We supply inspection stations to machine builders, who fit them beside their own roller conveyors to check large appliances. We need a floor-standing six-axis industrial robot arm on its own pedestal, with a removable camera head.

1. Carry 20 kg at 1.65 m reach, measured from the first axis to the wrist centre, and hold it there without time limit.
2. With the head off, take customers' tools on an ISO 9409-1-40-4-M6 flange. Their load moment is up to 36 Nm across the wrist and 15 Nm about the flange.
3. Reach 150°/s on axes 1 to 3, 300°/s on 4 and 5, and 450°/s on 6. Swing 320° about the vertical, tilt the wrist 100° each way, and turn forearm and flange a full turn each way.
4. Return to an inspection pose within 0.1 mm.
5. The head carries two cameras and two lights. Images leave by Gigabit Ethernet.
6. A separate cabinet, not part of this order, supplies six 400 V servo outputs, 24 V and a two-channel stop circuit.
7. Sealing to IP67.
8. Joints hold when power fails, and each can be freed by hand from the robot's foot. Position survives a power cut. An overrun of axes 1 to 3 at full speed is caught mechanically.
9. The station stands within 1.1 × 0.8 m on M16 floor anchors, with the robot's mounting face 0.8 to 1.0 m above the floor. Total mass is at most 500 kg.
10. Motors and circuit boards can be changed on site, with the robot on its pedestal.
11. Provide a flat place, visible from behind, for a customer's label of 260 × 70 mm.
12. We need 2,000 a year. The maker is a metal casting and machining shop. It has no gear grinder, and its boring head reaches 100 mm.

**Design reasoning**

**What the outstretched arm asks**

The worst case is the arm held level at full reach. A 36 Nm moment from 20 kg puts the load's centre 36 / (20 × 9.81) = 0.18 m beyond axis 5. On axes 2 and 3 I count the 4 kg camera head on top of the 20 kg, to be safe.

I set axis 2 150 mm ahead of axis 1, make the lower arm 700 mm long, and put the wrist centre 795 mm along the forearm and 115 mm above axis 3. Reach is 150 + 700 + √(795² + 115²) = 1,653 mm. The load alone asks 24 × 9.81 × 1.68 = 395 Nm of axis 2 and 24 × 9.81 × 0.98 = 231 Nm of axis 3. With the arm's own weight I estimate 989 and 342 Nm, to be confirmed when the castings are weighed.

A balancer could take part of the 989 Nm. But it adds mass and two more pivots to service, and a motor and reducer that carry the whole weight can be had. I leave it out.

**Gears without a gear grinder**

The shop can hob and harden gears, but the flanks stay as the quench leaves them, so each mesh needs room. A module 1 output pair opened by 0.10 mm on a 60.5 mm radius gives 1.65 mrad. At axis 2 that would be 2.5 mm at the wrist. Axes 1 to 3 therefore get bought hollow cycloidal reducers, whose own bearings also carry the joints. Only the pinion ahead of each reducer is ours, and its backlash is divided by the reducer's ratio.

| Axis | Motor × ratio × efficiency | Gearing rated | Needed |
|---|---|---|---|
| 1 | 8 × 147 × 0.85 = 1,000 Nm | 1,176 Nm | acceleration only |
| 2 | 11.5 × 147 × 0.85 = 1,437 Nm | 1,176 Nm | 989 Nm |
| 3 | 3.5 × 162.5 × 0.85 = 483 Nm | 420 Nm | 342 Nm |
| 4 | 1.3 × 51.7 × 0.9 = 60 Nm | 55 Nm | 36 Nm |
| 5 | 1.3 × 50 × 0.7 = 46 Nm | 40 Nm | 36 Nm, or 51 Nm with axis 6 loaded too |
| 6 | 1.3 × 50 × 0.7 = 46 Nm | 17 Nm | 15 Nm |

The reducer limits axis 2, and holding uses 84% of its rating.

**Where the wrist motors go**

Motors at the wrist would need the shortest gear trains. But each is 150 mm long and the fork is 120 mm wide across its cheeks, and three of them weigh 6 kg. At the wrist they would add about 6 × 9.81 × 0.75 = 44 Nm to axis 3, more than half of its spare 78 Nm. So they sit on a plate inside the elbow. Motor 4 turns the forearm through two spur stages. Motors 5 and 6 drive two coaxial shafts down the forearm, a 10 mm bar inside a 28 mm tube. At the wrist, 4:40 hypoid pairs give the last 10:1. The left wheel tilts the wrist, and the right one turns the flange through mitre gears. The hypoid sets and mitres are bought hardened and lapped.

The forearm runs in two 70 × 100 mm angular-contact bearings, whose seats are as large as the boring head reaches. A preload ring is ground to the gap measured on each forearm. The larger reducer and motor pilots are circled with an end mill in a light last pass.

**Castings and the one-sided arm**

A forked lower arm would hold the elbow from both sides, but would block the forearm's way back. I put the arm to the right of the centre plane and carry the elbow from one side, so the forearm folds past it.

At 2,000 a year, sand casting suits the large hollow pieces. Base, frame, lower arm, forearm and tilt housing are ductile iron. Elbow housing, gear case and wrist fork are A356 aluminium, to save weight far from axis 2. The forearm's wall goes from 11 mm near the elbow to 6 mm near the wrist, so that it freezes towards the riser. Strength doesn't decide it: where it is 81 mm outside and 69 mm inside, the load gives 84 Nm / 24.7 cm³ = 3.4 MPa. The motor hood, rear cover and caps are die cast, and the flat covers are laser-cut.

The base stands on three M16 bolts. Axis 2's peak torque of 2,900 Nm over the shortest tipping distance, 362 mm, pulls one bolt with 8 kN. Its overrun governs: 72 kN at 185 mm are 13.3 kNm, or 37 kN on one bolt, against a proof load of 91 kN for M16 in class 8.8. Two 25 mm guide sleeves locate the base. The pedestal is welded from 100 mm square tube under a 20 mm plate. Its three pads are faced and bored after welding, since welding moves them.

**Cables that twist instead of looping**

The main harness climbs through the hollow reducers, in acetal liners of 45 and 30 mm bore. It is clamped untwisted at the middle of each range. Axis 1 turns 180° over 270 mm of free length, or 670° a metre. The screened pairs bear 740°.

The camera line runs in a hose outside the forearm and crosses the flange through a slip ring. Cameras, lights and their box take 2 × 4 + 2 × 8 + 3 = 27 W, so the Ethernet line can power them from 54 V at 0.6 A. No second cable is needed.

**Stopping, holding and getting free**

Every motor has a spring-applied brake. Without help from friction, axis 2's must hold 989 / 147 = 6.7 Nm and axis 3's 342 / 162.5 = 2.1 Nm. Six buttons on the rear of the base release the brakes one by one. They draw on the cabinet's 24 V, which would leave anyone pinned in a power cut without them. So a box of sixteen 1.5 V lithium cells comes with the robot, to be kept at the pedestal. With the cabinet's main switch off, its plug takes the place of the power plug and feeds the buttons. The largest brake draws 0.6 A, so cells of 3 Ah hold it open for 5 hours. A board in the base counts the motors' turns, from two cells when the 24 V fails.

I let axis 1 turn a full 180° both ways, which a fixed stop can't allow, so its stop pin swings a lever against one of two dowels. Axes 2 and 3 meet polyurethane dampers on steel pins. In a full-speed overrun the pin bends and is then renewed: on axis 2, 72 kN over 10.5 mm takes about 750 J.

**Sealing, assembly and service**

Foam gaskets 1.5 mm thick are squeezed to 1 mm by steel rings round the screws, so the fitter's torque doesn't matter. Lip seals close the joints.

The frame, with reducer 1, goes on the base first, then motor 1 and the floor plate. Reducer 2, motor 2 and the lower arm follow. The upper arm is built on a bench, where each wrist motor slides in a wide pilot to set its mesh. It then joins the lower arm, and harness, oil and covers come last. Motors 1 to 3 come out behind their covers, and the measurement board through the hatch in the base. The brake release board comes off with the connector plate. For motors 4 to 6 the gear case is drawn off with the forearm, on six M8 screws. The label plate hangs behind the frame from a bracket and a clear sheet.

**Check against the brief**

1. Payload and reach: met by calculation, 1,653 mm, with axis 2 at 84% and axis 3 at 81% of rating. Holding without time limit isn't shown: motors 2 and 3 give 6.7 of 11.5 Nm and 2.1 of 3.5 Nm, each with about a third of its full winding heat. Whether their closed housings shed that must be worked out, or the brakes must take over.
2. Flange: met, the standard face. Moments: met one at a time, with 40 Nm across the wrist and 17 Nm about the flange. Missed with both at their limit in the sense that adds: the mitre gears pass the flange's moment on to axis 5, whose drive then needs 36 + 15 = 51 Nm of its 40. It must get gearing rated for 51 Nm, perhaps in a wider fork, and a motor of at least 1.1 × 51 / (50 × 0.7) = 1.6 Nm, as the 0.7 is an estimate. The slip ring's locating pin is pressed into the slip ring and leaves with it, since in the flange it would stand 8 mm out and block tools that have no hole for it. At peak torque the keepers of the hypoid pinions' bearings would come to about the yield point of C45, so they are made of quenched and tempered 42CrMo4, which bears about twice as much, and are to be tested.
3. Speeds: met, at 175, 360 and 500°/s for each axis alone, where motor 3 comes nearest its limit, with 162.5 × 29.2 = 4,740 of 5,000 rpm. With axes 5 and 6 at 300 and 450°/s in the sense that adds, motor 6 needs 50 × (50 + 75) = 6,250 rpm, and axis 4 can add 5 × 50 = 250 rpm. A motor for 6,000 rpm would miss that, so the wrist motors are ones for 6,500. Faster combinations the controller must slow. Ranges: met on axes 1 and 5, with ±180° and ±120°. Axes 4 and 6 are laid out for ±400°; the hose's winding round the forearm, and the room between its loop and the tilted head, are to be tested.
4. Return within 0.1 mm: missed from changing sides; from one side to be tested, and my main doubt. Axis 1's pinion mesh alone allows about 0.09 mm at full reach. Axis 4's output mesh allows 0.33 mm at a camera 200 mm off its line. The controller must approach each pose from one side; if that fails the test, axis 4 needs a sprung split gear, and the hypoid and mitre sets, whose play also reaches the camera undivided, need closer shimming.
5. Cameras and lights: met, with 27 W of 32 W used. Gigabit Ethernet is laid out through switch and slip ring; the link over the twisting pairs is to be tested.
6. Cabinet supply: missed in one point. The measurement board needs an RS-485 port, which isn't listed for the cabinet, and we must ask the buyer for it. The 54 V for the camera line isn't listed either, so an injector comes with the robot, to be fitted in the cabinet. At an efficiency of about 0.9 it draws 32 / (24 × 0.9) = 1.5 A from the 24 V.
7. IP67: to be tested. The cameras, lights, their box, the slip ring and the cable connectors are bought to that rating.
8. Holding, position memory and overrun: to be tested, except at the forward end of axis 3, where overrun is missed. Hand release is met, in a power cut with the battery. The arm drops when axis 2 or 3 is freed, so it must be held up first, and a sign under the buttons says so. The model below doesn't have the changes to axis 3's stop and axis 5's drive yet, and both hold up its release. A lug on the lower arm meets axis 3's damper at 76°, 1° past the range, but the pin's 6 mm of bending at 115 mm add 3°, and the squeezing of the damper adds more. So a full-speed crash at the forward end of axis 3 can still bring the forearm to the frame in the tightest folded poses, slowed by the bending pin. That stop must act earlier, by an angle to be worked out, at the cost of some fold.
9. Space: met, 910 × 670 mm over the feet and about 1 m long with the hanging cables. The mounting face is at 910 mm. Each foot takes four M16 anchors. An overrun of axis 2 pulls hardest square to a diagonal of the feet, where the other two stand 0.8 m apart: 13.3 / (0.8 × 4) = 4.2 kN on each anchor of one foot, for which the buyer's floor must be checked. Mass: met at 430 kg, to be confirmed by weighing.
10. Service on site: met, with the arm hung from a crane while motor 2 or 3 is out, since the joint's brake goes with it. A 1 t sling for this comes with the robot. The arm reaches forward, so that its weight stays in the sling, which goes round the forearm just behind the wrist joint, 0.6 m from axis 3. There it bears 989 / (0.7 + 0.6) = 761 N for axis 2 and 342 / 0.6 = 570 N for axis 3, under a tenth of its rating. Motors 4 to 6 take longest.
11. Label: met with axis 1 facing forward, on a 290 × 102 mm plate, though it hangs at a slope of 40° and turns with axis 1. Past 90° it faces away from the rear. That stays open: the buyer must agree to it, or the plate must move to the pedestal.
12. Volume and shop: met in the choice of processes, with no ground gear flanks of our own. For 2,000 a year, the machine hours per robot must still be worked out.

design.py (build123d, millimetres) builds the pieces and their assembly, and ends with product, the parts list, where each made piece names the folder of its shop programs. Its other words: bodies: what moves as one, the first standing still; joins: how the copies of a body hold; joints: a tree, each at 0 in the pose drawn; stops: copies that meet at the end of a range; couples: gears, screws, belts and cables; followers: pushed along until they touch; order: each copy with the way it comes from, and how far; show: about six seconds of the product at work; stands: false if it is held, hung or bolted down; mounted: what a wall, door or bench holds; pushed: stays until it is moved on; yearly: how many are made in a year; spec: the ratings, loads, sizes and flows of such a product; drives: what moves each axis; tools: tool points with their payload; harnesses: wires and cables with their ends, holds and runs, cut to length; tolerances: datums, sizes and fits that matter, by piece. Part 1 of 5:

FILE: design.py
"""Six-axis industrial arm, 20 kg at 1.65 m, on a welded pedestal, with a vision head."""

import math
from bisect import bisect
from collections import defaultdict, namedtuple
from contextlib import contextmanager
from functools import cache
from itertools import accumulate

from build123d import *


X, Y, Z, ORIGIN = Vector(1, 0, 0), Vector(0, 1, 0), Vector(0, 0, 1), (0, 0, 0)
SIDES = (1, -1)

# ---- Axes. In each link x points forward, y to the left, z up
SHOULDER_X, SHOULDER_Z, ARM_L, ELBOW_OFFSET, FOREARM_L, FLANGE_X = 150, 445, 700, 115, 795, 85
POSE = (-37, 12, 10, 100, 54, -117)
RANGES = ((-180, 180), (-95, 155), (-180, 75), (-400, 400), (-120, 120), (-400, 400))
SPEEDS = (175, 175, 175, 360, 360, 500)

# ---- Fits and fastenings
# Every screw and plug is set in locking and sealing compound, and machined joints without a seal of their own in flange sealant; neither is drawn
PRESS, SEAT, SLIP, LEAD_IN = 0.03, 0.01, 0.04, 0.5  # on diameter: pressed gears and cups, bearing seats k5, pilots
EDGE_BREAK = 0.5  # on cut edges that a hand meets; small plates are tumbled instead
BORING_HEAD = 100  # a larger seat is circled to H7 with an end mill, in a light last pass
FOAM, FOAM_GAP, MEMBRANE, MEMBRANE_GAP = 1.5, 1, (100, 20, 1), 0.8  # gaskets are drawn as cut; steel rings keep the gaps that squeeze them
PITCH = {3: 0.5, 4: 0.7, 5: 0.8, 6: 1, 8: 1.25, 10: 1.5, 12: 1.75, 16: 2}
CLEAR = {3: 3.4, 4: 4.5, 5: 5.5, 6: 6.6, 8: 9, 10: 11, 12: 13.5, 16: 17.5}
CAP_HEAD = {3: (5.5, 2.5), 4: (7, 3), 5: (8.5, 4), 6: (10, 5), 8: (13, 6), 10: (16, 8), 12: (18, 10)}  # ISO 4762: head, key
BUTTON_HEAD = {3: (5.7, 1.65, 2), 4: (7.6, 2.2, 2.5), 5: (9.5, 2.75, 3), 6: (10.5, 3.3, 4)}  # ISO 7380: head, height, key
# Parallel keys DIN 6885: shaft, width, depth in the shaft, length; the hollow 22 shaft shares the key of the 10. Their flanks bear 125 MPa at most at peak torque
LAY_KEY, PINION_KEY, SHAFT_KEY, ROD_KEY = (10, 3, 1.8, 25), (12, 4, 2.5, 16), (22, 3, 1.8, 10), (10, 3, 1.8, 10)
GROOVES = {2: (2.7, 1.55)}  # of face O-rings, by cord: width, depth
DRAFT, JIG_POINT = 2, 118  # degrees on castings, and at the point of a jig's drill
# Each tooth is thinner by this many modules. The shop has no gear grinder, so the flanks stay as hardened, with room for 0.1% of growth and for the quench's run-out
BACKLASH, OUTPUT_BACKLASH, GROUND_BACKLASH = 0.06, 0.05, 0.02  # the last is that of the reducers' ground centre gears

# ---- Servo motors with brake and resolver; each takes a plug-in pinion in its shaft, and has an FKM lip seal of its own against the gear oil
Motor = namedtuple("Motor", "name sold_as square length pilot circle screw flange shaft stub shank socket kg torque plugs mouth", defaults=[0, 0.86])  # the last two: the sockets' angle, and their place as a part of the length
MAIN_MOTOR = Motor("Main motor", "AC servo motor 130, 400 V 2.5 kW 8 Nm 5000 rpm, with 24 V brake, resolver and oil-tight shaft", 130, 165, 110, 145, 8, 12, 28, 22, 16, 22, 9.6, 8.0)
# Motor 2 carries the arm's weight, and is a frame size larger than motor 1; its shaft takes the same pinion
SHOULDER_MOTOR = MAIN_MOTOR._replace(name="Shoulder motor", sold_as="AC servo motor 142, 400 V 3.6 kW 11.5 Nm 5000 rpm, with 24 V brake, resolver and oil-tight shaft",
                                     square=142, pilot=130, circle=165, screw=10, kg=11.5, torque=11.5)
ELBOW_MOTOR = Motor("Elbow motor", "AC servo motor 80, 400 V 1.1 kW 3.5 Nm 5000 rpm, with 24 V brake, resolver and oil-tight shaft", 80, 160, 70, 90, 5, 8, 19, 14, 12, 16, 4.2, 3.5, 180, 0.82)
WRIST_MOTOR = Motor("Wrist motor", "AC servo motor 60, 400 V 0.4 kW 1.3 Nm 6500 rpm, with 24 V brake, resolver and oil-tight shaft", 60, 150, 50, 70, 4, 7, 14, 14, 8, 14, 2.0, 1.3)
MOTOR_SPIGOT, CROSS_PIN = 3, (3, 6)  # the pin's diameter, and its distance from the shaft's end
MOTOR_THREAD = 15.5  # the deepest thread of a flange screw, so that its hole stays blind over the oil room

# ---- Hollow cycloidal reducers; heights from the output face toward the motor
Reducer = namedtuple("Reducer", "name sold_as od pilot length flange circle bolts screw hub hub_circle hub_bolts hub_screw pipe seal module teeth pinion gear room face ratio kg torque")
MAIN_REDUCER = Reducer("Main reducer", "hollow cycloidal reducer size 120C, 36.75:1, 1176 Nm, with main bearings, lip seal and centre gear",
                       250, 210, 72, (22, 44), 230, 14, 10, 170, 136, 9, 12, 55, 70, 2, 80, 20, (76, 92), 96, 118, 36.75, 21.5, 1176)
ELBOW_REDUCER = Reducer("Elbow reducer", "hollow cycloidal reducer size 40C, 32.5:1, 420 Nm, with main bearings, lip seal and centre gear",
                        170, 140, 58, (16, 34), 156, 12, 6, 112, 86, 8, 8, 40, 52, 1.25, 90, 18, (62, 74), 77, 91, 32.5, 8.2, 420)
HUB_SPIGOT, PIPE_WALL, PIPE_COLLAR, LINER_WALL, LINER_LIP = 6, 3, 3, 2, 4
WAY_OVER, COLLAR_OVER, COLLAR_ROOM = 11, 16, 0.5  # the cable way and the collar, over the pipe's diameter; the room round the collar in its recess

# ---- Pedestal
TABLE_L, TABLE_W, TABLE_H, TABLE_X, TOP_T = 820, 580, 900, -20, 20
TUBE, TUBE_WALL, TUBE_R, FOOT, FOOT_T, ANCHOR_PITCH, PAD_D, PAD_T = 100, 4, 6, 190, 12, 150, 60, 10
LEG_L, LEG_X, LEG_Y = TABLE_H - TOP_T - FOOT_T, (TABLE_L - TUBE) / 2, (TABLE_W - TUBE) / 2

# ---- Base
BASE_REAR, BASE_FRONT, BASE_HALF, BASE_WALL = -372, 278, 243, 10
DECK_Z, BOX_Z, BOX_X, BOX_HALF, SLOPE_X, AXIS1_Z, NECK_WEB = 95, 140, -170, 142, -275, 132, 20
BASE_BOLTS, BOLT_PAD_Z, NOTCH_W, SLEEVE_D, SLEEVE_IN = [(-128, 208), (-128, -208), (240, 0)], 40, 66, 25, 8
GAUGE_SEAT_AT, GAUGE_SEAT = (-26, 240), (46, 30, 5)
BASE_TOOLING = [(x, s * y) for s in SIDES for x, y in ((0, 178), (165, 90))]
PLUG = (6, 6.5)  # shuts a tooling hole
HATCH_X, HATCH, LID, LID_Z = -272, (130, 216), (186, 276), BOX_Z + 2
PANEL_Z, PANEL, PANEL_WINDOW, SHEET_T = 80, (256, 108), (216, 76), 3
SIGNAL_AT, SIGNAL_D, BUTTONS_AT, BUTTON_PITCH, GUARD = (-70, 14), 23, (40, 14), 16, (122, 44, 5)
SIGN_AT, SIGN = (40, -24), (110, 26, 0.5)  # under the brake release buttons
SLOPE_AT, SLOPE_UP = (-322, 196, 93), Vector(-1, 0, 1).normalized()
HAN_WINDOW, HAN_HOLES, HAN_FLANGE, HAN_BODY = (82, 35), (103, 32), (116, 46, 4), (94, 44, 28, 72)  # heavy-duty connector, size 16 B
FLOOR_T, FLOOR_RIM, FLOOR_NOTCH, FLOOR_NOSE = 5, (22, 17), 4, (262, 79)  # the rim's width and height; the plate's gap round a bolt's pocket, and its front corner
SMB_AT, SMB, BRAKE_BOARD, BOARD_T, BOARD_POST = (-272, 0), (120, 150), (116, 40), 1.6, 10  # boards
JUNCTION_AT, JUNCTION = (-222, -192), (84, 70, 52)

# ---- Turning frame
FRAME_Z0, FRAME_Z1 = AXIS1_Z + MAIN_REDUCER.flange[1], AXIS1_Z + MAIN_REDUCER.face
FRAME_REAR, FRAME_FRONT, FRAME_LEFT, FRAME_RIGHT = -194, 184, 152, -158
FRAME_TOOLING = [(137, -10), (128, 80), (-155, -40)]
TOWER_Y, TOWER_T, CREST_T, WEB_T, RING_R = -55, 56, 22, 12, 134
MOTOR_SWING = (18, 12)  # of motors 1 and 2 about their axes, so that their flanges clear the pipe liners
AXIS2_Y = TOWER_Y - MAIN_REDUCER.face
TOWER = [(-25, 235, 0), (165, 235, 0), (294, 385, 120), (294, 640, 150), (-25, 640, 60)]  # x, z, corner radius
POCKET_DEPTH, CREST_HOLE = 32, (6, 600)
TOWER_POCKET = [(-6, 264, 10), (76, 264, 10), (76, 320, 12), (38, 352, 8), (38, 296, 12), (-6, 296, 10)]
CREST_POCKET = [(-8, 566, 8), (50, 566, 20), (95, 592, 20), (200, 598, 5), (160, 623, 30), (-8, 623, 42)]
HOOD = [(-182, 200, 0), (138, 200, 0), (226, 430, 60), (226, 562, 60), (-30, 562, 30), (-182, 425, 30)]
HOOD_DEPTH, HOOD_WALL, HOOD_EDGE, HOOD_DRAFT = 173, 3, 14, 1.5
HOOD_STRIP, HOOD_GAP, HOOD_HOLE = (9, 5), 3.6, 7  # the foam strip under the hood's rim lies on milled faces and is squeezed by 28%
SILL_LUGS, SILL_LUG, SILL_HEEL = [(-140, 26), (-40, 96), (120, 26)], (24, 21, 7), 4  # x and height of each; width, reach and thickness; room for the strip
SILL_SCREWS = [(x, TOWER_Y + HOOD_DEPTH + 13) for x, _ in SILL_LUGS]
HOOD_POSTS = [(196, 524), (165, 385), (-72, 474), (-18, 285)]
CLEVIS_X, CLEVIS_W, CLEVIS_BOLT_Z, CLEVIS_FOOT, CLEVIS_EYE_Z = 66, 56, 224, 18, 326
CLEVIS = [(149, 208, 0), (170, 208, 4), (170, 244, 5), (206, 244, 10), (206, 322, 20), (188, 366, 9), (174, 330, 20), (174, 306, 8),
          (150, 306, 8), (150, 330, 20), (134, 366, 7), (122, 330, 20), (122, 256, 5), (149, 256, 3)]  # y, z, corner radius
OIL_PLUG_AT, OIL_WAY, OIL_WAY_AT, PORT_SEAT, PORT_PLUG = (-72, 219), 6, (-11, 49), 13, (10, 8, 3)  # the ports' plugs: thread, length, how far sunk
# A stop pin bears the drives' peak torque at 560 MPa. An overrun bends its tapered shank, and the pin is then renewed: 69 kN over 12 mm take the 840 J of axis 1 at full speed,
# 72 kN over 10.5 mm the 750 J of axis 2, and 30 kN over 6 mm the 190 J of axis 3. Sizes: diameters of root, waist and tip, and of the damper
Stop = namedtuple("Stop", "pin damper root waist tip pad")
MAIN_STOP, ELBOW_STOP = Stop("Stop pin", "Damper", 32, 28, 24, 40), Stop("Elbow stop pin", "Elbow damper", 28, 22, 20, 32)
FORWARD_STOP = MAIN_STOP._replace(damper="Forward damper", pad=32)  # its thin wall leaves the pin room to bend before the lower arm meets the frame
STOP_R, STOP_ANGLE, STOP_L, STOP_DEPTH, STOP_WAIST, DAMPER_L = 150, 53, 56, 40, 3, 34
# The stop pin swings a lever on the base against one of two dowels, so axis 1 passes 180 degrees each way before it is stopped
LEVER_R, LEVER_Z, LEVER, LEVER_HUB, LEVER_PIVOT, LEVER_SWING, LEVER_REST, STOP_DOWEL = 190, 118, (55, 16, 15), 24, (10, 16, 8), 39, 36, (20, 60)
LEVER_BOSS, DOWEL_BOSS = [(-12, -58, 22), (44, -58, 22), (44, 58, 22), (-12, 58, 22)], (46, 60)
HANGER_Z, HANGER_START, HANGER_X, HANGER_W, HANGER_T, HANGER_END, HANGER_BOLTS = 486, -38, -204, 30, 5, 58, (-50, -92)
POUCH = [(12, 500), (-22, 496), (-66, 408), (-144, 336), (80, 154), (142, 220)]  # y, z
SIDE_PLATE, SIDE_PLATE_AT, SIDE_PLATE_TILT, POUCH_T, POUCH_HOLE = (290, 102), (0, 282), 40, 2, (-4, HANGER_Z)

# ---- Lower arm; rows: z, half width, outer y, inner y
ARM_ROWS = [(70, 88, -232, -140), (160, 80, -242, -134), (260, 70, -238, -127), (400, 63, -223, -119), (530, 62, -207, -111), (660, 66, -192, -109)]
ARM_PARTING, ARM_WALL, AXIS3_Y = -152, 9, -138
Hub = namedtuple("Hub", "z face skirt radius knee room web top mouth cap tooling")
SHOULDER_HUB = Hub(0, AXIS2_Y, -133, 138, -188, 112, 18, -240, 160, 192, 238)
ELBOW_HUB = Hub(ARM_L, AXIS3_Y, -108, 96, -156, 78, 14, -197, 106, 134, 162)
CAPS = {"shoulder": (SHOULDER_HUB.cap, 15), "elbow": (ELBOW_HUB.cap, 15)}
ARM_HATCH_Z, ARM_HATCH_Y, ARM_HATCH, ARM_LID = 400, -233, (40, 100), (66, 136)
# A lug on the front flank meets the elbow's damper just past the forward end of axis 3, before the forearm reaches the frame
STOP_LUG_ANGLE, STOP_LUG_R = 43, (80, 130)  # its face: degrees off the arm's line, and its ends from axis 3
STOP_LUG_FOOT, STOP_LUG_Y, STOP_LUG_ROUND = (52, 165), (-163, -124), 6  # its foot: ahead of axis 3 and below it; its sides; its nose

# ---- Elbow housing, about axis 4; rows: x, bottom, top, left, right, and how full the left and right halves are
ELBOW_ROWS = [(-95, -180, 32, 112, 84, 2.4, 3), (-40, -196, 76, 121, 98, 2.5, 3.2), (30, -198, 96, 120, 102, 2.8, 3.2), (118, -152, 95, 102, 102, 3.2, 3.2)]
LEAN, COVER_INSET = 0.04, 2  # the draft of both halves; the cover's rim stands on the middle of the housing's land
COVER_RIM = tuple(size + way * COVER_INSET for size, way in zip(ELBOW_ROWS[0], (0, 1, -1, -1, -1, 0, 0)))
COVER_ROWS = [(-166, -106, -58, 34, 12, 2, 2), (-162, -128, -40, 58, 34, 2.1, 2.3), (-150, -148, -20, 80, 54, 2.2, 2.6), (-127, -166, 5, 99, 72, 2.3, 2.8), COVER_RIM]
CASE_ROWS = [(130, *ELBOW_ROWS[-1][1:]), (165, -146, 92, 98, 98, 3, 3), (205, -131, 86, 90, 92, 2.7, 2.7), (250, -99, 76, 78, 78, 2.3, 2.3), (300, -68, 68, 68, 68, 2, 2)]
ELBOW_WALL, COVER_WALL, ELBOW_HUB_R = 8, 3, 90
FEED_RIB = 18  # under the roof, from the hose clamp's boss to the gate
COVER_X, PLATE_X0, PLATE_X1, NOSE_X = ELBOW_ROWS[0][0], ELBOW_ROWS[-1][0], CASE_ROWS[0][0], CASE_ROWS[-1][0]
BARREL_R, BARREL_BORE, BARREL_Y, BARREL_CAP = 70, 112, (-66, 112), 134
CASE_BOLTS = [(s * y, z) for s in SIDES for y, z in ((38, 79), (88, -22), (46, -132))]
CASE_DOWELS, CASE_FLANGE, PLATE_SCREWS, PLATE_POST = [(0, 83), (0, -139)], 18, [(-82, 8), (82, 8)], (35, -113)
CASE_GEARS = [(-62, 68, 62), (-80, -128, 60), (26, -128, 60), (68, -74, 20), (68, 68, 64)]  # the oil room
CASE_HOLLOW = [(226, 134, 169, -18), (260, 127, 141, -8)]  # x, width, height, middle; it leaves the tube bearings shoulders of 10 and 8
CASE_PIN, JOINT_PIN, DIAMOND_LAND = (6, 28), (6, 16), 1.8  # at the gear case and the wrist, the upper dowel is round and the lower a diamond pin
COVER_BOLTS, COVER_SEAT, COVER_LUG = [(65, 2), (-49, 4), (65, -150), (-49, -152)], 4, 10  # the housing's lugs are thin enough for its wall to feed them

# ---- Gearing of axes 4 to 6, module 1
TEETH = dict(lay_wheel=109, lay=15, tube=121, pinion=17, shaft=85, wrist=45)
LAY_SWING = math.radians(12)
LAY_AT = tuple(-(TEETH["lay"] + TEETH["tube"]) / 2 * part(LAY_SWING) for part in (math.sin, math.cos))
# The layshaft's seats are bored at fixed centres, and it is paired with a tube gear on a rolling tester; each motor's mesh is set by sliding the motor in its wide pilot
MOTOR_FLOAT = 0.4
MOTOR_AT = {4: (LAY_AT[0] + (TEETH["pinion"] + TEETH["lay_wheel"]) / 2, LAY_AT[1]), 5: (45, 24), 6: (-45, 24)}
GEAR_W, LAY_WHEEL_X, GEAR6_X, GEAR5_X, GEAR4_X, CASE_FLOOR_X = 10, 134, 149, 160, (180, 196), 200
TUBE_BEARING_X, TUBE_BOLT_CIRCLE = (CASE_FLOOR_X, 268), 54
OUTER_SHAFT, INNER_SHAFT = (28, 13, 25, 22), 10  # tube, its bore, bearing seats, gear seats

# ---- Forearm (radius, x) and wrist, about the wrist centre
JOINT_X, JOINT_T = -124, 12
FOREARM_WALLS = (11, 8.5, 6.5, 6)  # from the collar on: the tube freezes towards the collar's riser
FOREARM = [(64, 302), (62, 322), (55, 362), (51, 440), (47, 540), (40.5, 620), (39, FOREARM_L + JOINT_X - JOINT_T)]
JOINT_FACE = (143, -55, 44, 28)  # width, bottom, top, corner
JOINT_BOLTS, JOINT_DOWELS = [(s * y, z) for y, z in ((54, 30), (40, -47)) for s in SIDES], [(-24, 37), (24, -47)]
FORK_R, FORK_HALF, FORK_GAP, FORK_FLOOR_Y, FORK_POCKET, FORK_ROOM_X, COVER_CIRCLE = 48, 60, 31.5, 42.5, 77, -86, 86
HYPOID_OFFSET, HYPOID_TEETH, HYPOID_R, HYPOID_RING, HYPOID_X, HYPOID_LEAD = 15, (4, 40), 6.5, (56, 74), (-35, -23), 17
HYPOID_Y = math.sqrt(TEETH["wrist"] ** 2 - HYPOID_OFFSET**2)
WHEEL_Y, DOWEL_R, DOWEL_IN, JOURNAL_DOWEL = (46.5, 56, 65), 10, 8, 35
DOWEL_SLOT, DOWEL_POSITION = (6.6, 6), 0.02  # the gears' slots, along the radius and across it; the tolerance of the round holes
# Module, teeth, face: 310 MPa at the roots and 1430 MPa on the flanks at the peak torque of axis 6
MITRE, MITRE_HUB, MITRE_ROOM = (2.5, 16, 10), (13, 23, 30), (44.5, 10)
MITRE_TURN = 180 / MITRE[1] - POSE[4] - POSE[5]  # at which the cross mitre stands in mesh
TILT_R, TILT_HALF, NOSE_D, NOSE_L, NOSE_BEARING_X, JOURNAL_Y = 29, 30, 56, 70, (31, 55), 27
FLANGE = dict(circle=40, bore=25, pilot=50, screw=6, dowel=6, thick=13)  # ISO 9409-1-40-4-M6
BEARINGS = {"6900": (10, 22, 6), "6200": (10, 30, 9), "6805": (25, 37, 7), "6806": (30, 42, 7), "6807": (35, 47, 7), "16005": (25, 47, 8), "3201": (12, 32, 15.9), "71906": (30, 47, 9), "71914": (70, 100, 16)}
SEAL_W, FLANGE_TRACK, FLANGE_SCREW_X, CLAMP_GAP = 5, 35, 70, 0.5  # a shaft ends short by the gap, so that its end screw clamps what sits on it
JOURNAL_BEARING_Y, JOURNAL_SEAL_W = FORK_FLOOR_Y - BEARINGS["6806"][2], 4.5  # a lip seal inboard of each journal's bearing keeps the fluid grease in the fork
GREASE_X, GREASE_SEAT, GREASE_PLUG = 15, 27, (6, 4, 10, 3)  # thread, length, and its head across and high; its tip stops 1.4 from the mitre teeth
PRELOAD_RING, NIP = (78, 2.5), 0.02  # the ring is ground to the measured gap and the nip, which preloads the two tube bearings
KEEPER, KEEPER_PITCH, KEEPER_TURN = (40, 27, 5), 44, 50  # outside, bore, thickness

# ---- Drive shafts of axes 5 and 6
FOREARM_END = FOREARM_L + JOINT_X
NEEDLE, PINION_NEEDLE, PINION_NEEDLE_X = (10, 14, 12), (16, 22, 12), -61  # needle bearings HK1012 and HK1612
CUP_PRESS = 0.04  # a drawn cup in aluminium, R7
SHIM, SHIM_AS_SOLD, THRUST_D, THRUST_T, END_PLAY, PINION_HUB, LAY_HUB = 1, 1.5, 26, 1, 0.2, 20, 28  # shims are drawn as peeled
SHAFT_BEARING_X = FOREARM_END - SEAL_W - 1 - BEARINGS["6805"][2]
LAY_SHIFT, LAY_KEY_X = 0.2, LAY_WHEEL_X + LAY_HUB / 2
SHAFT_X = (GEAR5_X, FOREARM_END + GEAR_W + 5)  # the ends of the outer shaft
SHAFT_KEYS = (SHAFT_X[0] + 6, SHAFT_X[1] - 7)
ROD_GEAR_X = SHAFT_X[1] + END_PLAY + THRUST_T + SHIM  # the shim is peeled to give the end play
ROD_X = (GEAR6_X - 2, ROD_GEAR_X + GEAR_W + 2)
ROD_KEYS = (ROD_X[0] + 6, ROD_X[1] - 6)
INPUT_GEAR_X = {1: FORK_ROOM_X - PINION_HUB - GEAR_W - 2, -1: FORK_ROOM_X - PINION_HUB - SHIM}  # staggered: axis 5 on the left, axis 6 on the right
PINION_END = {hand: x + CLAMP_GAP for hand, x in INPUT_GEAR_X.items()}
PINION_SCREW, PINION_WASHER = (5, 12), (16, 2.5)  # thread and length; the washer that takes the hypoid's pull, across and thick
HYPOID_TRACE, HYPOID_PHASE, HYPOID_RUN_OUT = (6, 0, -6.5), 8.1, 1.5  # a wheel tooth's angle at its toe, middle and heel

# ---- Vision head, about the flange: z is the line of sight
HEAD_DISC, HEAD_T, HEAD_POST, HEAD_POSTS, HEAD_FRAME, HEAD_WINDOW = 250, 6, (16, 120), (130, 170), (170, 340), (104, 230)
SLIP_RING, SLIP_RING_L, STAY_X, STAY_Y, HEAD_WASHER = 80, 40, 63, 36.5, (6.4, 12, 1.6)
CAMERA, CAMERA_Y, LIGHT, LIGHT_Y, HEAD_BOX, HEAD_BOX_AT = (50, 50, 70), 72, (150, 36, 26), 146, (44, 70, 50), (72, 0)

# ---- Holds of the harness, and of the hose
POST_AF, EARTH_POST, STUB_POST, SHORT_POST, MIDDLE_POST, LONG_POST = 10, 20, 20, 30, 90, HOOD_DEPTH - HOOD_WALL
FLOOR_POST, TOWER_POST, ARM_CLAMP, ARM_GLAND, ARM_PAD_Y, ARM_PAD = (-120, 0), (138, 376), (-10, -28), (0, 24), -137, (34, 78)
BASE_EARTHS, EARTH_LUG_Z, FRAME_EARTH, ARM_EARTH = [(-222, s * 94) for s in SIDES], 100, (150, 325), (-48, 0)
HOSE_D, CLAMP_H, HOSE_TURNS = 28, 26, (72, 8, -45)
HOSE_LOOP = [(440, 70, 20), (620, 80, -20), (760, 80, -130), (780, 55, -270), (725, 20, -335), (660, -20, -290), (640, -45, -185), (680, -35, -105)]
CLAMPS = {"Hose clamp": HOSE_D, "Wrist hose clamp": 23, "Trunk clamp": 19, "Branch clamp": 15}


# ======== Modelling helpers ========

Feature = namedtuple("Feature", "kind name points up d depth more")
FEATURES = []  # the machined features of the pieces built so far, which the programs are worked out from


def facing(point, up):
    """The plane through a point that looks along up."""
    up = Vector(up)
    return Plane(Vector(point), Y if abs(up.X) > 0.99 else X - up * up.X, up)


def ring(d, count, start=0, centre=(0, 0)):
    return [(centre[0] + d / 2 * math.cos(a), centre[1] + d / 2 * math.sin(a)) for k in range(count) for a in [math.radians(start + 360 * k / count)]]


def grid(w, h, centre=(0, 0)):
    return sorted({(centre[0] + i * w / 2, centre[1] + j * h / 2) for i in SIDES for j in SIDES})


def spots(plane, points, height=0):
    return [plane.from_local_coords((u, v, height)) for u, v in points]


def oblong(w, h, r, centre=(0, 0)):
    return [(centre[0] + i * w / 2, centre[1] + j * h / 2, r) for i, j in ((-1, -1), (1, -1), (1, 1), (-1, 1))]


def outline(corners, inset=0, plane=Plane.XY):
    """A face from corners (u, v, radius), moved inward by inset."""
    points = [Vector(u, v) for u, v, _ in corners]
    sense = math.copysign(1, sum(a.cross(b).Z for a, b in zip(points, points[1:] + points[:1])))
    turns = []
    for k, p in enumerate(points):
        a, b = (points[k - 1] - p).normalized(), (points[(k + 1) % len(points)] - p).normalized()
        half, convex, middle = math.radians(a.get_angle(b)) / 2, math.copysign(1, b.cross(a).Z * sense), (a + b).normalized()
        p, r = p + middle * convex * inset / math.sin(half), corners[k][2] and max(corners[k][2] - convex * inset, 1)
        turns.append((p + a * r / math.tan(half), p + middle * (r / math.sin(half) - r), p + b * r / math.tan(half)))
    edges = []
    for k, turn in enumerate(turns):
        edges += [Edge.make_line(turns[k - 1][2], turn[0])] + ([Edge.make_three_point_arc(*turn)] if corners[k][2] else [])
    face = Face(Wire(edges))
    return plane * (face if face.normal_at().Z > 0 else -face)


def slab(corners, plane, height, inset=0, draft=DRAFT, edge=0):
    """An outline raised from a plane with draft, and rounded at its far edge."""
    face, way = outline(corners, inset, plane), plane.z_dir * height
    solid = Solid.extrude(face, way)
    if draft:
        walls = [f for f in solid.faces() if abs(f.normal_at().dot(plane.z_dir)) < 0.5]
        solid = solid.draft(walls, Plane(plane.origin, z_dir=way), draft)
    return solid.fillet(edge, solid.faces().sort_by(Axis(plane.origin, way))[-1].edges()) if edge else solid


def rod(point, up, d, length, draft=0):
    if draft:
        return Solid.make_cone(d / 2, d / 2 - length * math.tan(math.radians(draft)), length, facing(point, up))
    return Solid.make_cylinder(d / 2, length, facing(point, up))


def spun(profile, plane=Plane.XY):
    """A solid of revolution about the plane's normal, from (radius, height) or (radius, height, corner radius)."""
    return plane * Solid.revolve(outline([(*p, 0)[:3] for p in profile], plane=Plane.XZ), 360, Axis.Z)


def stepped(start, *steps):
    """The (radius, z) points of a row of diameters: each step is (diameter, z at its end)."""
    return [p for (d, z1), z0 in zip(steps, [start] + [z for _, z in steps]) for p in ((d / 2, z0), (d / 2, z1))]


def turned(outside, inside=None, edge=LEAD_IN):
    """Revolves a profile about Z, with a lead-in chamfer on every square outside corner."""
    inside = inside or [(0, outside[0][1]), (0, outside[-1][1])]
    loop, profile = [Vector(p) for p in outside + inside[::-1]], []
    for k, p in enumerate(loop):
        a, b = loop[k - 1] - p, loop[(k + 1) % len(loop)] - p
        size = min(edge, a.length / 3, b.length / 3)
        square = size > 0.05 and p.X > 0 and b.cross(a).Z > 0 and abs(a.dot(b)) < 1e-6
        profile += [(q.X, q.Y) for q in ((p + a.normalized() * size, p + b.normalized() * size) if square else (p,))]
    FEATURES.append(Feature("profile", "profile", profile, Z, 0, 0, {}))
    revolve(outline([(*p, 0) for p in profile], plane=Plane.XZ), Axis.Z)


def sink(kind, name, plane, points, d, depth, profile, **more):
    """Cuts one round feature at each of the points on a plane."""
    FEATURES.append(Feature(kind, name, spots(plane, points), plane.z_dir, d, depth, more))
    tool = spun([(0, profile[0][1]), *profile] + ([(0, profile[-1][1])] if profile[-1][0] else []))
    add([facing(p, plane.z_dir) * tool for p in spots(plane, points)], mode=Mode.SUBTRACT, clean=False)


def point_of(d, depth, angle=140):
    """The end of a hole left by a drill's point."""
    return [(d / 2, -depth), (0, -depth - d / 2 / math.tan(math.radians(angle / 2)))]


def drilled(name, plane, points, d, depth, angle=140):
    sink("drill", name, plane, points, d, depth, [(d / 2, 1), *point_of(d, depth, angle)])


def reamed(name, plane, points, d, depth, angle=140):
    """The mill's reamer stops 1 short of the drill's point; a jig's runs down to it."""
    full = depth + (angle == JIG_POINT)
    sink("ream", name, plane, points, d, depth, list(dict.fromkeys([(d / 2, 1), (d / 2, -full), (d / 2 - 0.1, -full), *point_of(d - 0.2, depth + 1, angle)])))


def tapped(name, plane, points, m, depth, drill=None):
    core, drill = m - PITCH[m], drill or depth + 2 * PITCH[m]
    sink("tap", name, plane, points, m, depth, [(m / 2, 1), (m / 2, -depth), (core / 2, -depth), *point_of(core, drill)], drill=drill)


def spot_faced(name, plane, points, d, height):
    """A flat seat on the plane, cleared for a height above it."""
    sink("spot", name, plane.offset(height), points, d, height, [(d / 2, 0), (d / 2, -height)])


def bored(name, plane, d, depth, points=((0, 0),), fit=False, above=0, sunk=False):
    """A round pocket; a fit has a lead-in, unless it is sunk in the floor of another."""
    mouth = [(d / 2 + LEAD_IN, 0), (d / 2, -LEAD_IN)] if fit and not sunk else [(d / 2, above)]
    sink("bore", name, plane, points, d, depth, [*mouth, (d / 2, -depth)], fit=fit, above=above, sunk=sunk)


def pocketed(name, plane, size, r, depth, above=0):
    FEATURES.append(Feature("pocket", name, [plane.origin], plane.z_dir, 2 * r, depth, dict(size=size, along=plane.x_dir, above=above)))
    with BuildSketch(plane.offset(above)) as shape:
        SlotOverall(*size) if size[1] == 2 * r else RectangleRounded(*size, r)
    extrude(shape.sketch, -depth - above, mode=Mode.SUBTRACT)


def edge_broken(name, plane, corners, inset=0, window=False):
    """Chamfers the edge of a face on the plane, or of a window in it, whose outline has these corners."""
    FEATURES.append(Feature("edge", name, [outline(corners, inset, plane).outer_wire()], plane.z_dir, 0, EDGE_BREAK, dict(window=window)))
    depth, side = 2 * EDGE_BREAK, -1 if window else 1
    bevel = slab(corners, plane, -depth, inset + side * EDGE_BREAK, draft=-45 * side)
    add(bevel if window else slab(corners, plane, -depth, inset - depth, draft=0) - bevel, mode=Mode.SUBTRACT)


def key_seat(key, z):
    d, width, depth, length = key
    pocketed("key seat", Plane((d / 2, 0, z), Z, X), (length, width), width / 2, depth, above=1)


def keyway(key, z0, z1):
    d, width, depth, _ = key
    reach = d / 2 + width - depth + 0.2
    FEATURES.append(Feature("keyway", "keyway", [z0, z1], Z, width, reach, {}))
    extrude(outline(oblong(reach, width, 0, (reach / 2, 0)), plane=Plane.XY.offset(z0)), z1 - z0, mode=Mode.SUBTRACT)


def toothed(module, teeth, z0, z1, shift=0, backlash=BACKLASH):
    """Cuts 20 degree involute teeth; one tooth stands on +X."""
    FEATURES.append(Feature("teeth", "teeth", [z0, z1], Z, module, 0, dict(teeth=teeth, shift=shift, backlash=round(backlash * module, 3))))
    pitch, angle = module * teeth / 2, math.radians(20)
    base, root, tip = pitch * math.cos(angle), pitch + (shift - 1.25) * module, pitch + (shift + 1.05) * module
    involute = lambda a: math.tan(a) - a
    half = (math.pi / 2 + 2 * shift * math.tan(angle) - backlash) / teeth + involute(angle)
    flank = lambda r, s: Vector(r, 0, z0).rotate(Axis.Z, s * math.degrees(math.pi / teeth - half + involute(math.acos(min(base / r, 1)))))
    low = max(base, root)
    edges = [Edge.make_three_point_arc(flank(low, s), flank((low + tip) / 2, s), flank(tip, s)) for s in SIDES]
    edges += [Edge.make_line(flank(root, s), flank(low, s)) for s in SIDES if low > root]
    edges += [Edge.make_line(flank(root, 1), flank(root, -1))] + [Edge.make_line(flank(tip, s), (tip + module, 0, z0)) for s in SIDES]
    gap = Solid.extrude(Face(Wire(edges)), Z * (z1 - z0))
    add([gap.rotate(Axis.Z, 360 * (k + 0.5) / teeth) for k in range(teeth)], mode=Mode.SUBTRACT)


def pierced(points, d, plane=Plane.XY):
    """Holes that are cut or moulded with the piece."""
    add([rod(p, plane.z_dir, d, 60) for p in spots(plane, points, -30)], mode=Mode.SUBTRACT)


def oval(x, z0, z1, left, right, full_left, full_right):
    """A full oval across X, whose halves lean in from y = 0 for draft."""
    z, half, edges = (z0 + z1) / 2, (z1 - z0) / 2, []
    for wide, n in ((left, full_left), (-right, full_right)):
        drop, turns = LEAN * abs(wide), [k * math.pi / 400 for k in range(401)]
        rise = [abs(math.sin(t)) ** (2 / n) if 0 < k < 400 else 0 for k, t in enumerate(turns)]
        fine = [Vector(x, wide * r, z + (half - drop * r) * math.copysign(abs(math.cos(t)) ** (2 / n), math.cos(t))) for t, r in zip(turns, rise)]
        run = [0, *accumulate((b - a).length for a, b in zip(fine, fine[1:]))]
        marks = [(bisect(run, s := run[-1] * k / 12) - 1, s) for k in range(1, 12)]
        points = [fine[0], *(fine[i] + (fine[i + 1] - fine[i]) * ((s - run[i]) / (run[i + 1] - run[i])) for i, s in marks), fine[-1]]
        ways = [Vector(0, way * wide, -drop).normalized() * (run[-1] / 12) for way in SIDES]
        edges.append(Edge.make_spline(points, ways, parameters=list(range(13)), scale=False))
    return Wire(edges)


def shell(rows, wall=0, past=(0, 0)):
    """A smooth body through rows (x, bottom, top, left, right, fullness); with a wall, the room inside it."""
    sections = []
    for k, row in enumerate(rows):
        a, b = rows[max(k - 1, 0)], rows[min(k + 1, len(rows) - 1)]
        sizes = [row[i] + way * wall * math.hypot(1, (b[i] - a[i]) / (b[0] - a[0])) for i, way in ((1, 1), (2, -1), (3, -1), (4, -1))]
        sections.append(oval(row[0] - past[0] * (k == 0) + past[1] * (k == len(rows) - 1), *sizes, *row[5:]))
    return Solid.make_loft(sections)


# ======== Faces that two pieces share ========

AXIS1 = facing((0, 0, AXIS1_Z), Z)  # the reducers' output faces, looking toward their motors
AXIS2 = facing((SHOULDER_X, AXIS2_Y, SHOULDER_Z), Y)
AXIS3 = facing((0, AXIS3_Y, -ELBOW_OFFSET), Y)
MOTOR_ANGLE = {1: 180 - MOTOR_SWING[0], 2: 180 + MOTOR_SWING[1], 3: 45}
PANEL_FACE = Plane((BASE_REAR, 0, PANEL_Z), -Y, -X)
LID_FACE = facing((HATCH_X, 0, LID_Z), Z)
SLOPES = [facing((SLOPE_AT[0], s * SLOPE_AT[1], SLOPE_AT[2]), SLOPE_UP).offset(-1.5) for s in SIDES]
JUNCTION_FACE = facing((*JUNCTION_AT, BOX_Z - 1.5), Z)
TOWER_FACE = Plane((0, TOWER_Y, 0), X, -Y)  # u, v are x, z
ARM_LID_FACE = Plane((0, ARM_HATCH_Y, ARM_HATCH_Z), X, -Y)
ARM_PAD_FACE = Plane((0, ARM_PAD_Y, ARM_HATCH_Z), X, -Y)  # inside the arm, opposite its hatch
ARM_WEB_FACE = Plane((0, AXIS2_Y - SHOULDER_HUB.web, 0), X, -Y)  # behind the shoulder cap
FLOOR_SCREWS = [(x, s * y) for s in SIDES for x, y in ((-363, 46), (-363, 138), (-359, 230), (-267, 234), (-175, 233), (-128, 166), (-81, 233), (0, 233), (85, 215), (160, 172), (218, 113), (252, 47))] + [(198, 0)]
LID_SCREWS = grid(LID[0] - 28, LID[1] - 28) + grid(LID[0] - 28, 0)
PANEL_SCREWS = grid(PANEL[0] - 18, PANEL[1] - 18) + grid(0, PANEL[1] - 18)
ARM_LID_SCREWS = grid(ARM_LID[0] - 22, ARM_LID[1] - 18)
JUNCTION_SCREWS = grid(JUNCTION[0] - 16, JUNCTION[1] - 14)
DOWELS = grid(0, 2 * DOWEL_R)  # they carry the torque of axes 5 and 6 through each screwed face
SHOULDER_DAMPERS, ELBOW_DAMPER = [(8, 326), (119, 276)], (92, -46)
DECK_POST = SHOULDER_DAMPERS[0]
HOSE_FEET = [facing((30, -10, 93), Z), facing((270, 22, 66), Z), facing((-70, -63, 18), -Y)]
OIL_PLUGS = {1: facing((FRAME_REAR + 4, *OIL_PLUG_AT), -X), 2: facing((SHOULDER_X + 54, TOWER_Y - 1, SHOULDER_Z + 24), Y), 4: facing((176, 0, 87), Z),
             5: facing(((JOINT_X + FORK_ROOM_X) / 2, 0, JOINT_FACE[2]), Z)}
# Each gear room's drain, and the fill and level port of axis 3, which lies behind the rear cover: face, length
PORTS = {"drain 1": (facing((OIL_WAY_AT[0], 116, AXIS1_Z - 8), Y), 70), "drain 2": (facing((210, -88, 289), X.rotate(Axis.Y, 40)), 84),
         "level 3": (facing((-77.5, -68, -80), -X), 21), "drain 3": (facing((0, -72, -ELBOW_OFFSET), X.rotate(Axis.Y, 110)).offset(ELBOW_HUB_R - 1), 20),
         "drain 4": (facing((150, -16, -147.5), -Z), 23), "drain 5": (facing(((JOINT_X + FORK_ROOM_X) / 2, 0, JOINT_FACE[1] - 2), -Z), 19)}
# Sync marks: a straight-edge meets the two dots of an axis at its zero, which tells the motor's turn; the resolver gives the rest
SYNC_DOT = (3, 1)
SYNC_MARKS = {"base": [((182, 0, DECK_Z), Z)], "frame": [((182, 0, 210), X), ((292.5, -98, SHOULDER_Z), X)], "lower arm": [((137, -140, 0), X), ((-94.5, -114, ARM_L), -X)],
              "elbow": [((-88, -98, -ELBOW_OFFSET), -X)], "gear case": [((294, 0, 68.5), Z)], "forearm": [((308, 0, 63.5), Z)], "fork": [((0, 37, 48.5), Z)],
              "tilt": [((0, 24, 28), Z), ((66, 0, NOSE_D / 2), Z)], "flange": [((0, 29, 75.5), Y)]}
LEVER_SEAT = Plane(Rot(0, 0, STOP_ANGLE) * Pos(-LEVER_R, 0, LEVER_Z))  # u points at axis 1
LEVER_DOWELS = [tuple(Vector(LEVER_REST, s * (LEVER[1] + STOP_DOWEL[0]) / 2).rotate(Axis.Z, s * LEVER_SWING))[:2] for s in SIDES]


def port(name):
    face, length = PORTS[name]
    m, plug, sunk = PORT_PLUG
    tapped("oil port", face.offset(sunk), [(0, 0)], m, plug + 2 * sunk + 2 * PITCH[m], drill=length + sunk)


def sync_marks(link):
    for spot, up in SYNC_MARKS[link]:
        drilled("sync mark", facing(spot, up), [(0, 0)], *SYNC_DOT, JIG_POINT)


def centres(reducer):
    return reducer.module * (reducer.teeth + reducer.pinion) / 2


def motor_spot(reducer, axis):
    return ring(2 * centres(reducer), 1, MOTOR_ANGLE[axis])[0]


def motor_screws(motor, spot, turn=0):
    return ring(motor.circle, 4, 45 + turn, spot)


def gear_room(plane, reducer, motor, axis, turn=0):
    """The seats of a reducer's case and its pipe seal and, from the other side, of its motor."""
    back = lambda height: Plane(plane.offset(height).origin, plane.x_dir, -plane.z_dir)
    seat, top, spot = back(reducer.flange[1]), plane.offset(reducer.face), motor_spot(reducer, axis)
    bored(f"reducer {axis} pilot", seat, reducer.pilot, 12, fit=True)
    bored(f"pipe {axis} seal land", back(reducer.room), reducer.seal + 10, 1, above=3)
    bored(f"pipe {axis} seal seat", back(reducer.room + 1), reducer.seal, 8, fit=True)
    bored(f"pipe {axis} passage", back(reducer.room + 9), reducer.pipe + 3, reducer.face - reducer.room - 5)
    tapped(f"reducer {axis} screws", seat, ring(reducer.circle, reducer.bolts), reducer.screw, 2 * reducer.screw + 2)
    bored(f"motor {axis} pilot", top, motor.pilot, MOTOR_SPIGOT + 1, [spot], fit=True)
    bored(f"pinion {axis} room", top.offset(-MOTOR_SPIGOT - 1), reducer.module * (reducer.pinion + 2) + 4, reducer.face - reducer.gear[0] - 1, [spot])
    tapped(f"motor {axis} screws", top, motor_screws(motor, spot, turn), motor.screw, min(2 * motor.screw - 0.5, MOTOR_THREAD))


def gear_core(plane, reducer):
    """The cored room of a reducer's case and centre gear."""
    r, z0 = reducer.pilot / 2 + 1.5, reducer.flange[1] + 11
    return spun([(0, z0), (r, z0), (r, reducer.room, 5), (0, reducer.room)], plane)


def hub_seat(plane, reducer, web, axis):
    """The seat of a reducer's output hub, with its screws and the cable way."""
    bolts, under = ring(reducer.hub_circle, reducer.hub_bolts), Plane(plane.offset(-web).origin, plane.x_dir, -plane.z_dir)
    bored(f"hub {axis} pilot", plane.offset(HUB_SPIGOT), reducer.hub, HUB_SPIGOT, fit=True)
    bored(f"cable way {axis}", plane, reducer.pipe + WAY_OVER, web + 4)
    bored(f"pipe {axis} collar recess", plane, reducer.pipe + COLLAR_OVER + 2 * COLLAR_ROOM, PIPE_COLLAR + LINER_LIP + COLLAR_ROOM)
    spot_faced(f"hub {axis} screw seats", under, bolts, CAP_HEAD[reducer.hub_screw][0] + 3, 4)
    drilled(f"hub {axis} screws", plane, bolts, CLEAR[reducer.hub_screw], web + 3)


# ======== Base ========

BASE_PLAN = [(BASE_REAR, -BASE_HALF, 22), (110, -BASE_HALF, 280), (BASE_FRONT, -62, 120), (BASE_FRONT, 62, 120), (110, BASE_HALF, 280), (BASE_REAR, BASE_HALF, 22)]
HATCH_RIM, HATCH_RIM_H = oblong(LID[0] - 4, LID[1], 12), 4


def bolt_notches(grow=0):
    """The outlines of the three open pockets for the foundation bolts."""
    return [oblong(NOTCH_W + 2 * grow + 60 * (y == 0), NOTCH_W + 2 * grow + 60 * (y != 0), 14 + grow, (x + 34 * (y == 0), y + math.copysign(34, y) * (y != 0))) for x, y in BASE_BOLTS]


def floor_plan():
    """The outline of the floor plate, which goes round the three feet."""
    (x, y), _, (nose, _) = BASE_BOLTS
    half, back = NOTCH_W / 2 + FLOOR_NOTCH, NOTCH_W / 2
    left = [(nose - back, half, 18), (FLOOR_NOSE[0], half, 10), (*FLOOR_NOSE, 40), BASE_PLAN[-2],
            (x + half, BASE_HALF, 10), (x + half, y - back, 18), (x - half, y - back, 18), (x - half, BASE_HALF, 10), BASE_PLAN[-1]]
    return [(x, -y, r) for x, y, r in left[::-1]] + left


def base_form(wall):
    """Deck, rear box and its sloping shoulders, moved in by wall."""
    across = Plane((0, 300, 0), X, -Y)
    step = [(BOX_X + 4, DECK_Z, 8), (400, DECK_Z, 0), (400, 200, 0), (BOX_X - 4, 200, 0)]
    slope = Plane(Vector(SLOPE_X, 0, BOX_Z) - SLOPE_UP * wall, Y, SLOPE_UP)
    with BuildPart() as form:
        add(slab(BASE_PLAN, Plane.XY, BOX_Z - wall, wall))
        extrude(outline(step, -wall, across), 600, mode=Mode.SUBTRACT)
        add([slab(oblong(200, 400, 0, (s * (BOX_HALF + 104 - wall), 0)), slope, 100, draft=-3) for s in SIDES], mode=Mode.SUBTRACT)
        if not wall:
            deck = form.faces().filter_by(Plane.XY).filter_by_position(Axis.Z, DECK_Z - 1, DECK_Z + 1)[0]
            fillet(deck.edges().filter_by_position(Axis.X, BOX_X + 30, BASE_FRONT), 7)
    return form.part


@cache
def base_skin():
    top = AXIS1_Z + HUB_SPIGOT
    with BuildPart() as skin:
        add(base_form(0))
        add(spun([(0, DECK_Z - 5), (162, DECK_Z - 5), (160, DECK_Z + 8, 6), (116, DECK_Z + 22, 14), (112, top), (0, top)]))
        add(slab(LEVER_BOSS, LEVER_SEAT, DECK_Z - LEVER_Z - 3, draft=-3))
        add([slab(notch, Plane.XY.offset(BOLT_PAD_Z + 1.5), top - BOLT_PAD_Z, draft=-3) for notch in bolt_notches()], mode=Mode.SUBTRACT)
        add(slab(HATCH_RIM, LID_FACE.offset(-HATCH_RIM_H), HATCH_RIM_H))
        extrude(outline([(-131, -PANEL_Z, 0), (131, -PANEL_Z, 0), (127, 56, 0), (-127, 56, 0)], plane=PANEL_FACE), -8)
    return skin.part

@cache
def base_room():
    roof = AXIS1_Z - NECK_WEB - 1.5
    with BuildPart() as room:
        add(base_form(BASE_WALL))
        add(spun([(0, 60), (150, 60), (148, DECK_Z - 4, 6), (96, roof, 8), (0, roof)]))
        add([slab(notch, Plane.XY.offset(BOX_Z), -BOX_Z) for notch in bolt_notches(BASE_WALL + 5)], mode=Mode.SUBTRACT)
        add(slab(BASE_PLAN, Plane.XY, FLOOR_RIM[1], draft=0) - slab(floor_plan(), Plane.XY, FLOOR_RIM[1], FLOOR_RIM[0], draft=0), mode=Mode.SUBTRACT)
        add([rod(p, -Z, *DOWEL_BOSS, DRAFT) for p in spots(LEVER_SEAT, LEVER_DOWELS)], mode=Mode.SUBTRACT)
        rib = slab(oblong(170, 13, 4, (180, 0)), Plane.XY.offset(roof + 5), -75)
        add([rib.rotate(Axis.Z, a) for a in (0, 62, -62, 122, -122)], mode=Mode.SUBTRACT)
        add(slab(oblong(*HATCH, 16), LID_FACE.offset(-20), 30))
        add([slab(oblong(68, 24, 8, (x + 22, y)), Plane.XY.offset(EARTH_LUG_Z + 1.5), -15) for x, y in BASE_EARTHS], mode=Mode.SUBTRACT)
    return room.part


def make_base():
    under = Plane(ORIGIN, X, -Z)
    with BuildPart() as base:
        add(base_skin())
        add(base_room(), mode=Mode.SUBTRACT)
        edge_broken("mounting rim", under, BASE_PLAN)
        edge_broken("hatch rim", LID_FACE, HATCH_RIM, HATCH_RIM_H * math.tan(math.radians(DRAFT)))
        edge_broken("lever seat", LEVER_SEAT, LEVER_BOSS)
        hub_seat(AXIS1, MAIN_REDUCER, NECK_WEB, 1)
        bored("guide sleeve seats", under, SLEEVE_D, SLEEVE_IN + 1, BASE_BOLTS[:2], fit=True)
        drilled("foundation bolts", under, BASE_BOLTS, CLEAR[16], BOLT_PAD_Z + 3)
        spot_faced("washer seats", Plane.XY.offset(BOLT_PAD_Z), BASE_BOLTS, 36, 3)
        drilled("tooling holes", Plane.XY.offset(DECK_Z), BASE_TOOLING, PLUG[0], BASE_WALL + 2)
        tapped("floor plate screws", under, FLOOR_SCREWS, 5, 11)
        tapped("cover screws", LID_FACE, LID_SCREWS, 5, 14)
        tapped("lever pivot", LEVER_SEAT, [(0, 0)], LEVER_PIVOT[2], 16)
        reamed("lever dowels", LEVER_SEAT, LEVER_DOWELS, STOP_DOWEL[0], STOP_DOWEL[1] - LEVER[2], JIG_POINT)
        pocketed("panel window", PANEL_FACE, PANEL_WINDOW, 11, 18)
        tapped("panel screws", PANEL_FACE, PANEL_SCREWS, 5, 17)
        for slope in SLOPES:
            pocketed("socket seat", slope, (HAN_FLANGE[0] + 8, HAN_FLANGE[1] + 8), 9, 0, above=3)
            pocketed("socket window", slope, HAN_WINDOW, 7, 11)
            tapped("socket screws", slope, grid(*HAN_HOLES), 4, 11)
        pocketed("junction box seat", JUNCTION_FACE, (JUNCTION[0] + 4, JUNCTION[1] + 4), 9, 0, above=3)
        drilled("camera cable way", JUNCTION_FACE, [(0, 0)], 24, 11)
        tapped("junction box screws", JUNCTION_FACE, JUNCTION_SCREWS, 4, 11)
        spot_faced("earth seats", Plane.XY.offset(EARTH_LUG_Z), BASE_EARTHS, 18, 3)
        tapped("earth posts", Plane.XY.offset(EARTH_LUG_Z), BASE_EARTHS, 6, 12, drill=15)
        pocketed("gauge seat", facing((*GAUGE_SEAT_AT, DECK_Z), Z), GAUGE_SEAT[:2], 9, GAUGE_SEAT[2])
        drilled("oil way", AXIS1, [OIL_WAY_AT], OIL_WAY, 8)
        port("drain 1")
        sync_marks("base")
    return base.part


# ======== Turning frame ========

FRAME_PLAN = [(FRAME_REAR, TOWER_Y, 0), (FRAME_REAR + 4, FRAME_RIGHT, 64), (FRAME_FRONT - 4, FRAME_RIGHT, 96), (FRAME_FRONT, TOWER_Y, 0),
              (FRAME_FRONT - 8, FRAME_LEFT, 80), (FRAME_REAR + 7, FRAME_LEFT, 50)]


def platform(levels, wall=0):
    return Solid.make_loft([outline(FRAME_PLAN, inset + wall, Plane.XY.offset(z)).outer_wire() for z, inset in levels], ruled=True)


def tower_pocket():
    return slab(TOWER_POCKET, TOWER_FACE, POCKET_DEPTH, draft=4, edge=4)


@cache
def frame_skin():
    with BuildPart() as crest:
        add(slab([(-25, 400, 0), (294, 400, 30), *TOWER[3:]], TOWER_FACE, -CREST_T, edge=10))
        add(slab(HOOD, TOWER_FACE, -CREST_T, -4, draft=-3), mode=Mode.SUBTRACT)
    with BuildPart() as skin:
        add(platform([(FRAME_Z0, 9), (FRAME_Z0 + 26, 0), (FRAME_Z1 - 4, 0), (FRAME_Z1, 3)]))
        add(slab(TOWER, TOWER_FACE, TOWER_T, edge=10))
        add(crest.part)
        add(slab([(HOOD[0][0] - 2, 240, 0), (0, 240, 0), (0, 564, 0), (-32, 564, 30), (HOOD[0][0] - 2, 426, 30)], TOWER_FACE, WEB_T))
        add(rod((SHOULDER_X, TOWER_Y - 10, SHOULDER_Z), -Y, 2 * RING_R, MAIN_REDUCER.face - MAIN_REDUCER.flange[1] - 10, DRAFT))
        add(tower_pocket(), mode=Mode.SUBTRACT)
        add(slab(CREST_POCKET, TOWER_FACE.offset(TOWER_T), -40, draft=3), mode=Mode.SUBTRACT)
    return skin.part


@cache
def frame_pockets():
    """The hollows under the platform, round the reducer's ring"""
    with BuildPart() as pockets:
        add(platform([(FRAME_Z0 - 6, 11), (FRAME_Z0 + 28, 0), (FRAME_Z1 - 22, 0)], 10))
        add(rod(ORIGIN, Z, 2 * RING_R - 8, FRAME_Z1), mode=Mode.SUBTRACT)
        add(rod((*ring(2 * STOP_R, 1, STOP_ANGLE)[0], 0), Z, MAIN_STOP.root + 28, FRAME_Z1), mode=Mode.SUBTRACT)
        with Locations((0, FRAME_LEFT, 0), (0, FRAME_RIGHT, 0), (FRAME_REAR, OIL_PLUG_AT[0] - 34, 0)):
            Box(400, 100, 600, mode=Mode.SUBTRACT)
    return pockets.part


def make_frame():
    left = lambda points: [(x, -z) for x, z in points]
    with BuildPart() as frame:
        add(frame_skin())
        add([frame_pockets(), gear_core(AXIS1, MAIN_REDUCER), gear_core(AXIS2, MAIN_REDUCER)], mode=Mode.SUBTRACT)
        gear_room(AXIS1, MAIN_REDUCER, MAIN_MOTOR, 1)
        gear_room(AXIS2, MAIN_REDUCER, SHOULDER_MOTOR, 2)
        drilled("tooling holes", Plane.XY.offset(FRAME_Z1), FRAME_TOOLING, PLUG[0], 24)
        tapped("hood posts", facing((0, TOWER_Y, 0), Y), left(HOOD_POSTS + [TOWER_POST]), 6, 14)
        tapped("sill screws", Plane.XY.offset(FRAME_Z1), SILL_SCREWS, 6, 14)
        spot_faced("earth seat", facing((0, TOWER_Y - 1.5, 0), Y), left([FRAME_EARTH]), 16, 3)
        tapped("earth stud", facing((0, TOWER_Y - 1.5, 0), Y), left([FRAME_EARTH]), 6, 12)
        tapped("harness post", facing((0, TOWER_Y, 0), Y), left([DECK_POST]), 6, 12, drill=17)
        tapped("clevis screws", facing((CLEVIS_X, FRAME_LEFT, CLEVIS_BOLT_Z), Y), grid(28, 0), 10, 20)
        bored("stop pin socket", facing((0, 0, FRAME_Z0), -Z), MAIN_STOP.root, STOP_DEPTH, ring(2 * STOP_R, 1, -STOP_ANGLE), fit=True)
        bored("damper pin sockets", TOWER_FACE.offset(TOWER_T), MAIN_STOP.root, STOP_DEPTH, SHOULDER_DAMPERS, fit=True)
        tapped("lifting eye", facing((0, TOWER_Y + CREST_T, 0), Y), left([CREST_HOLE]), 12, 20)
        tapped("hanger screws", TOWER_FACE.offset(WEB_T), [(x, HANGER_Z) for x in HANGER_BOLTS], 5, 8.5, drill=9.5)
        spot_faced("oil plug 1 seat", OIL_PLUGS[1], [(0, 0)], 30, 6)
        tapped("oil plug 1", OIL_PLUGS[1], [(0, 0)], 12, 14, drill=120)
        spot_faced("oil plug 2 seat", OIL_PLUGS[2], [(0, 0)], 24, 2)
        tapped("oil plug 2", OIL_PLUGS[2], [(0, 0)], 12, 25)
        port("drain 2")
        sync_marks("frame")
    return frame.part


def hood_form(wall):
    return slab(HOOD, TOWER_FACE, wall - HOOD_DEPTH, wall, draft=HOOD_DRAFT, edge=HOOD_EDGE - wall)


def sill_lugs():
    """Feet between two cheeks, by which the hood is screwed down on its strip."""
    (width, reach, thick), y, z = SILL_LUG, TOWER_Y + HOOD_DEPTH, FRAME_Z1
    crown, across = TOWER_FACE.offset(-HOOD_DEPTH), Plane.YZ.offset(FRAME_REAR)
    with BuildPart() as lugs:
        for x, height in SILL_LUGS:
            side = [(y, z + HOOD_GAP, 0), (y + SILL_HEEL, z + HOOD_GAP, 0), (y + SILL_HEEL, z, 0), (y + reach, z, 0), (y + reach, z + height / 2, 10), (y, z + height, 0)]
            well = [(y, z + thick, 0), (y + reach, z + thick, 0), (y + reach, z + height, 0), (y, z + height, 0)]
            lug, room = (slab(corners, across, FRAME_FRONT - FRAME_REAR, draft=0) & slab(oblong(w, 3 * height, 0, (x, z)), crown, -reach, draft=draft)
                         for corners, w, draft in ((side, width, HOOD_DRAFT), (well, width - 8, -HOOD_DRAFT)))
            add(lug - room)
    return lugs.part


def make_motor_hood():
    with BuildPart() as hood:
        add(hood_form(0))
        add(hood_form(HOOD_WALL), mode=Mode.SUBTRACT)
        split(bisect_by=Plane.XY.offset(FRAME_Z1 + HOOD_GAP))
        split(bisect_by=facing((0, TOWER_Y + HOOD_GAP, 0), Y))
        add(sill_lugs())
        pierced(HOOD_POSTS, HOOD_HOLE, TOWER_FACE.offset(-HOOD_DEPTH))
        drilled("sill screws", facing((0, 0, FRAME_Z1), -Z), [(x, -y) for x, y in SILL_SCREWS], HOOD_HOLE, SILL_LUG[2] + 1, JIG_POINT)
    return hood.part


def clevis_skin():
    return slab(CLEVIS, Plane.YZ, CLEVIS_W / 2).fuse(slab(CLEVIS, Plane.YZ, -CLEVIS_W / 2))


def make_lifting_clevis():
    seat = facing((0, FRAME_LEFT + CLEVIS_FOOT - 2, CLEVIS_BOLT_Z), Y)
    with BuildPart() as clevis:
        add(clevis_skin())
        pocketed("foot face", facing((0, FRAME_LEFT, CLEVIS_BOLT_Z), -Y), (CLEVIS_W + 24, 56), 9, 0, above=4)
        spot_faced("screw seats", seat, grid(28, 0), 19, 4)
        drilled("screws", seat, grid(28, 0), CLEAR[10], CLEVIS_FOOT)
        spot_faced("shackle pin", facing((0, 120, CLEVIS_EYE_Z), Y), [(0, 0)], 20, 88)
    return clevis.part


# ======== Lower arm ========


def arm_beam(wall):
    """Eight-sided in section: a flank fore and aft between two bevels."""
    sections = []
    for z, half, outer, inner in ARM_ROWS:
        side = [(half - 22, inner, 12), (half - 0.6, (inner + ARM_PARTING) / 2 - 1, 8), (half, ARM_PARTING, 0), (half - 1.5, outer + 34, 14), (half - 26, outer, 16)]
        sections.append(outline(side + [(-x, y, r) for x, y, r in side[::-1]], wall, Plane.XY.offset(z)).outer_wire() if not wall else
                        outline(oblong(2 * (half - wall), inner - outer - 2 * wall, 32, (0, (inner + outer) / 2)), 0, Plane.XY.offset(z)).outer_wire())
    return Solid.make_loft(sections)


def hub_plane(hub):
    return facing((0, 0, hub.z), Y)


ARM_HUBS = ((SHOULDER_HUB, MAIN_REDUCER, 2), (ELBOW_HUB, ELBOW_REDUCER, 3))


def hub_recess(hub, reducer):
    """The reducer's case turns in it."""
    floor, r = hub.face + HUB_SPIGOT, reducer.od / 2
    return spun([(0, floor), (reducer.hub / 2 + 10, floor), (reducer.hub / 2 + 14, floor - 3), (r + 2, floor - 3, 4), (r + 3.5, hub.skirt), (r + 3, hub.skirt + 15), (0, hub.skirt + 15)], hub_plane(hub))
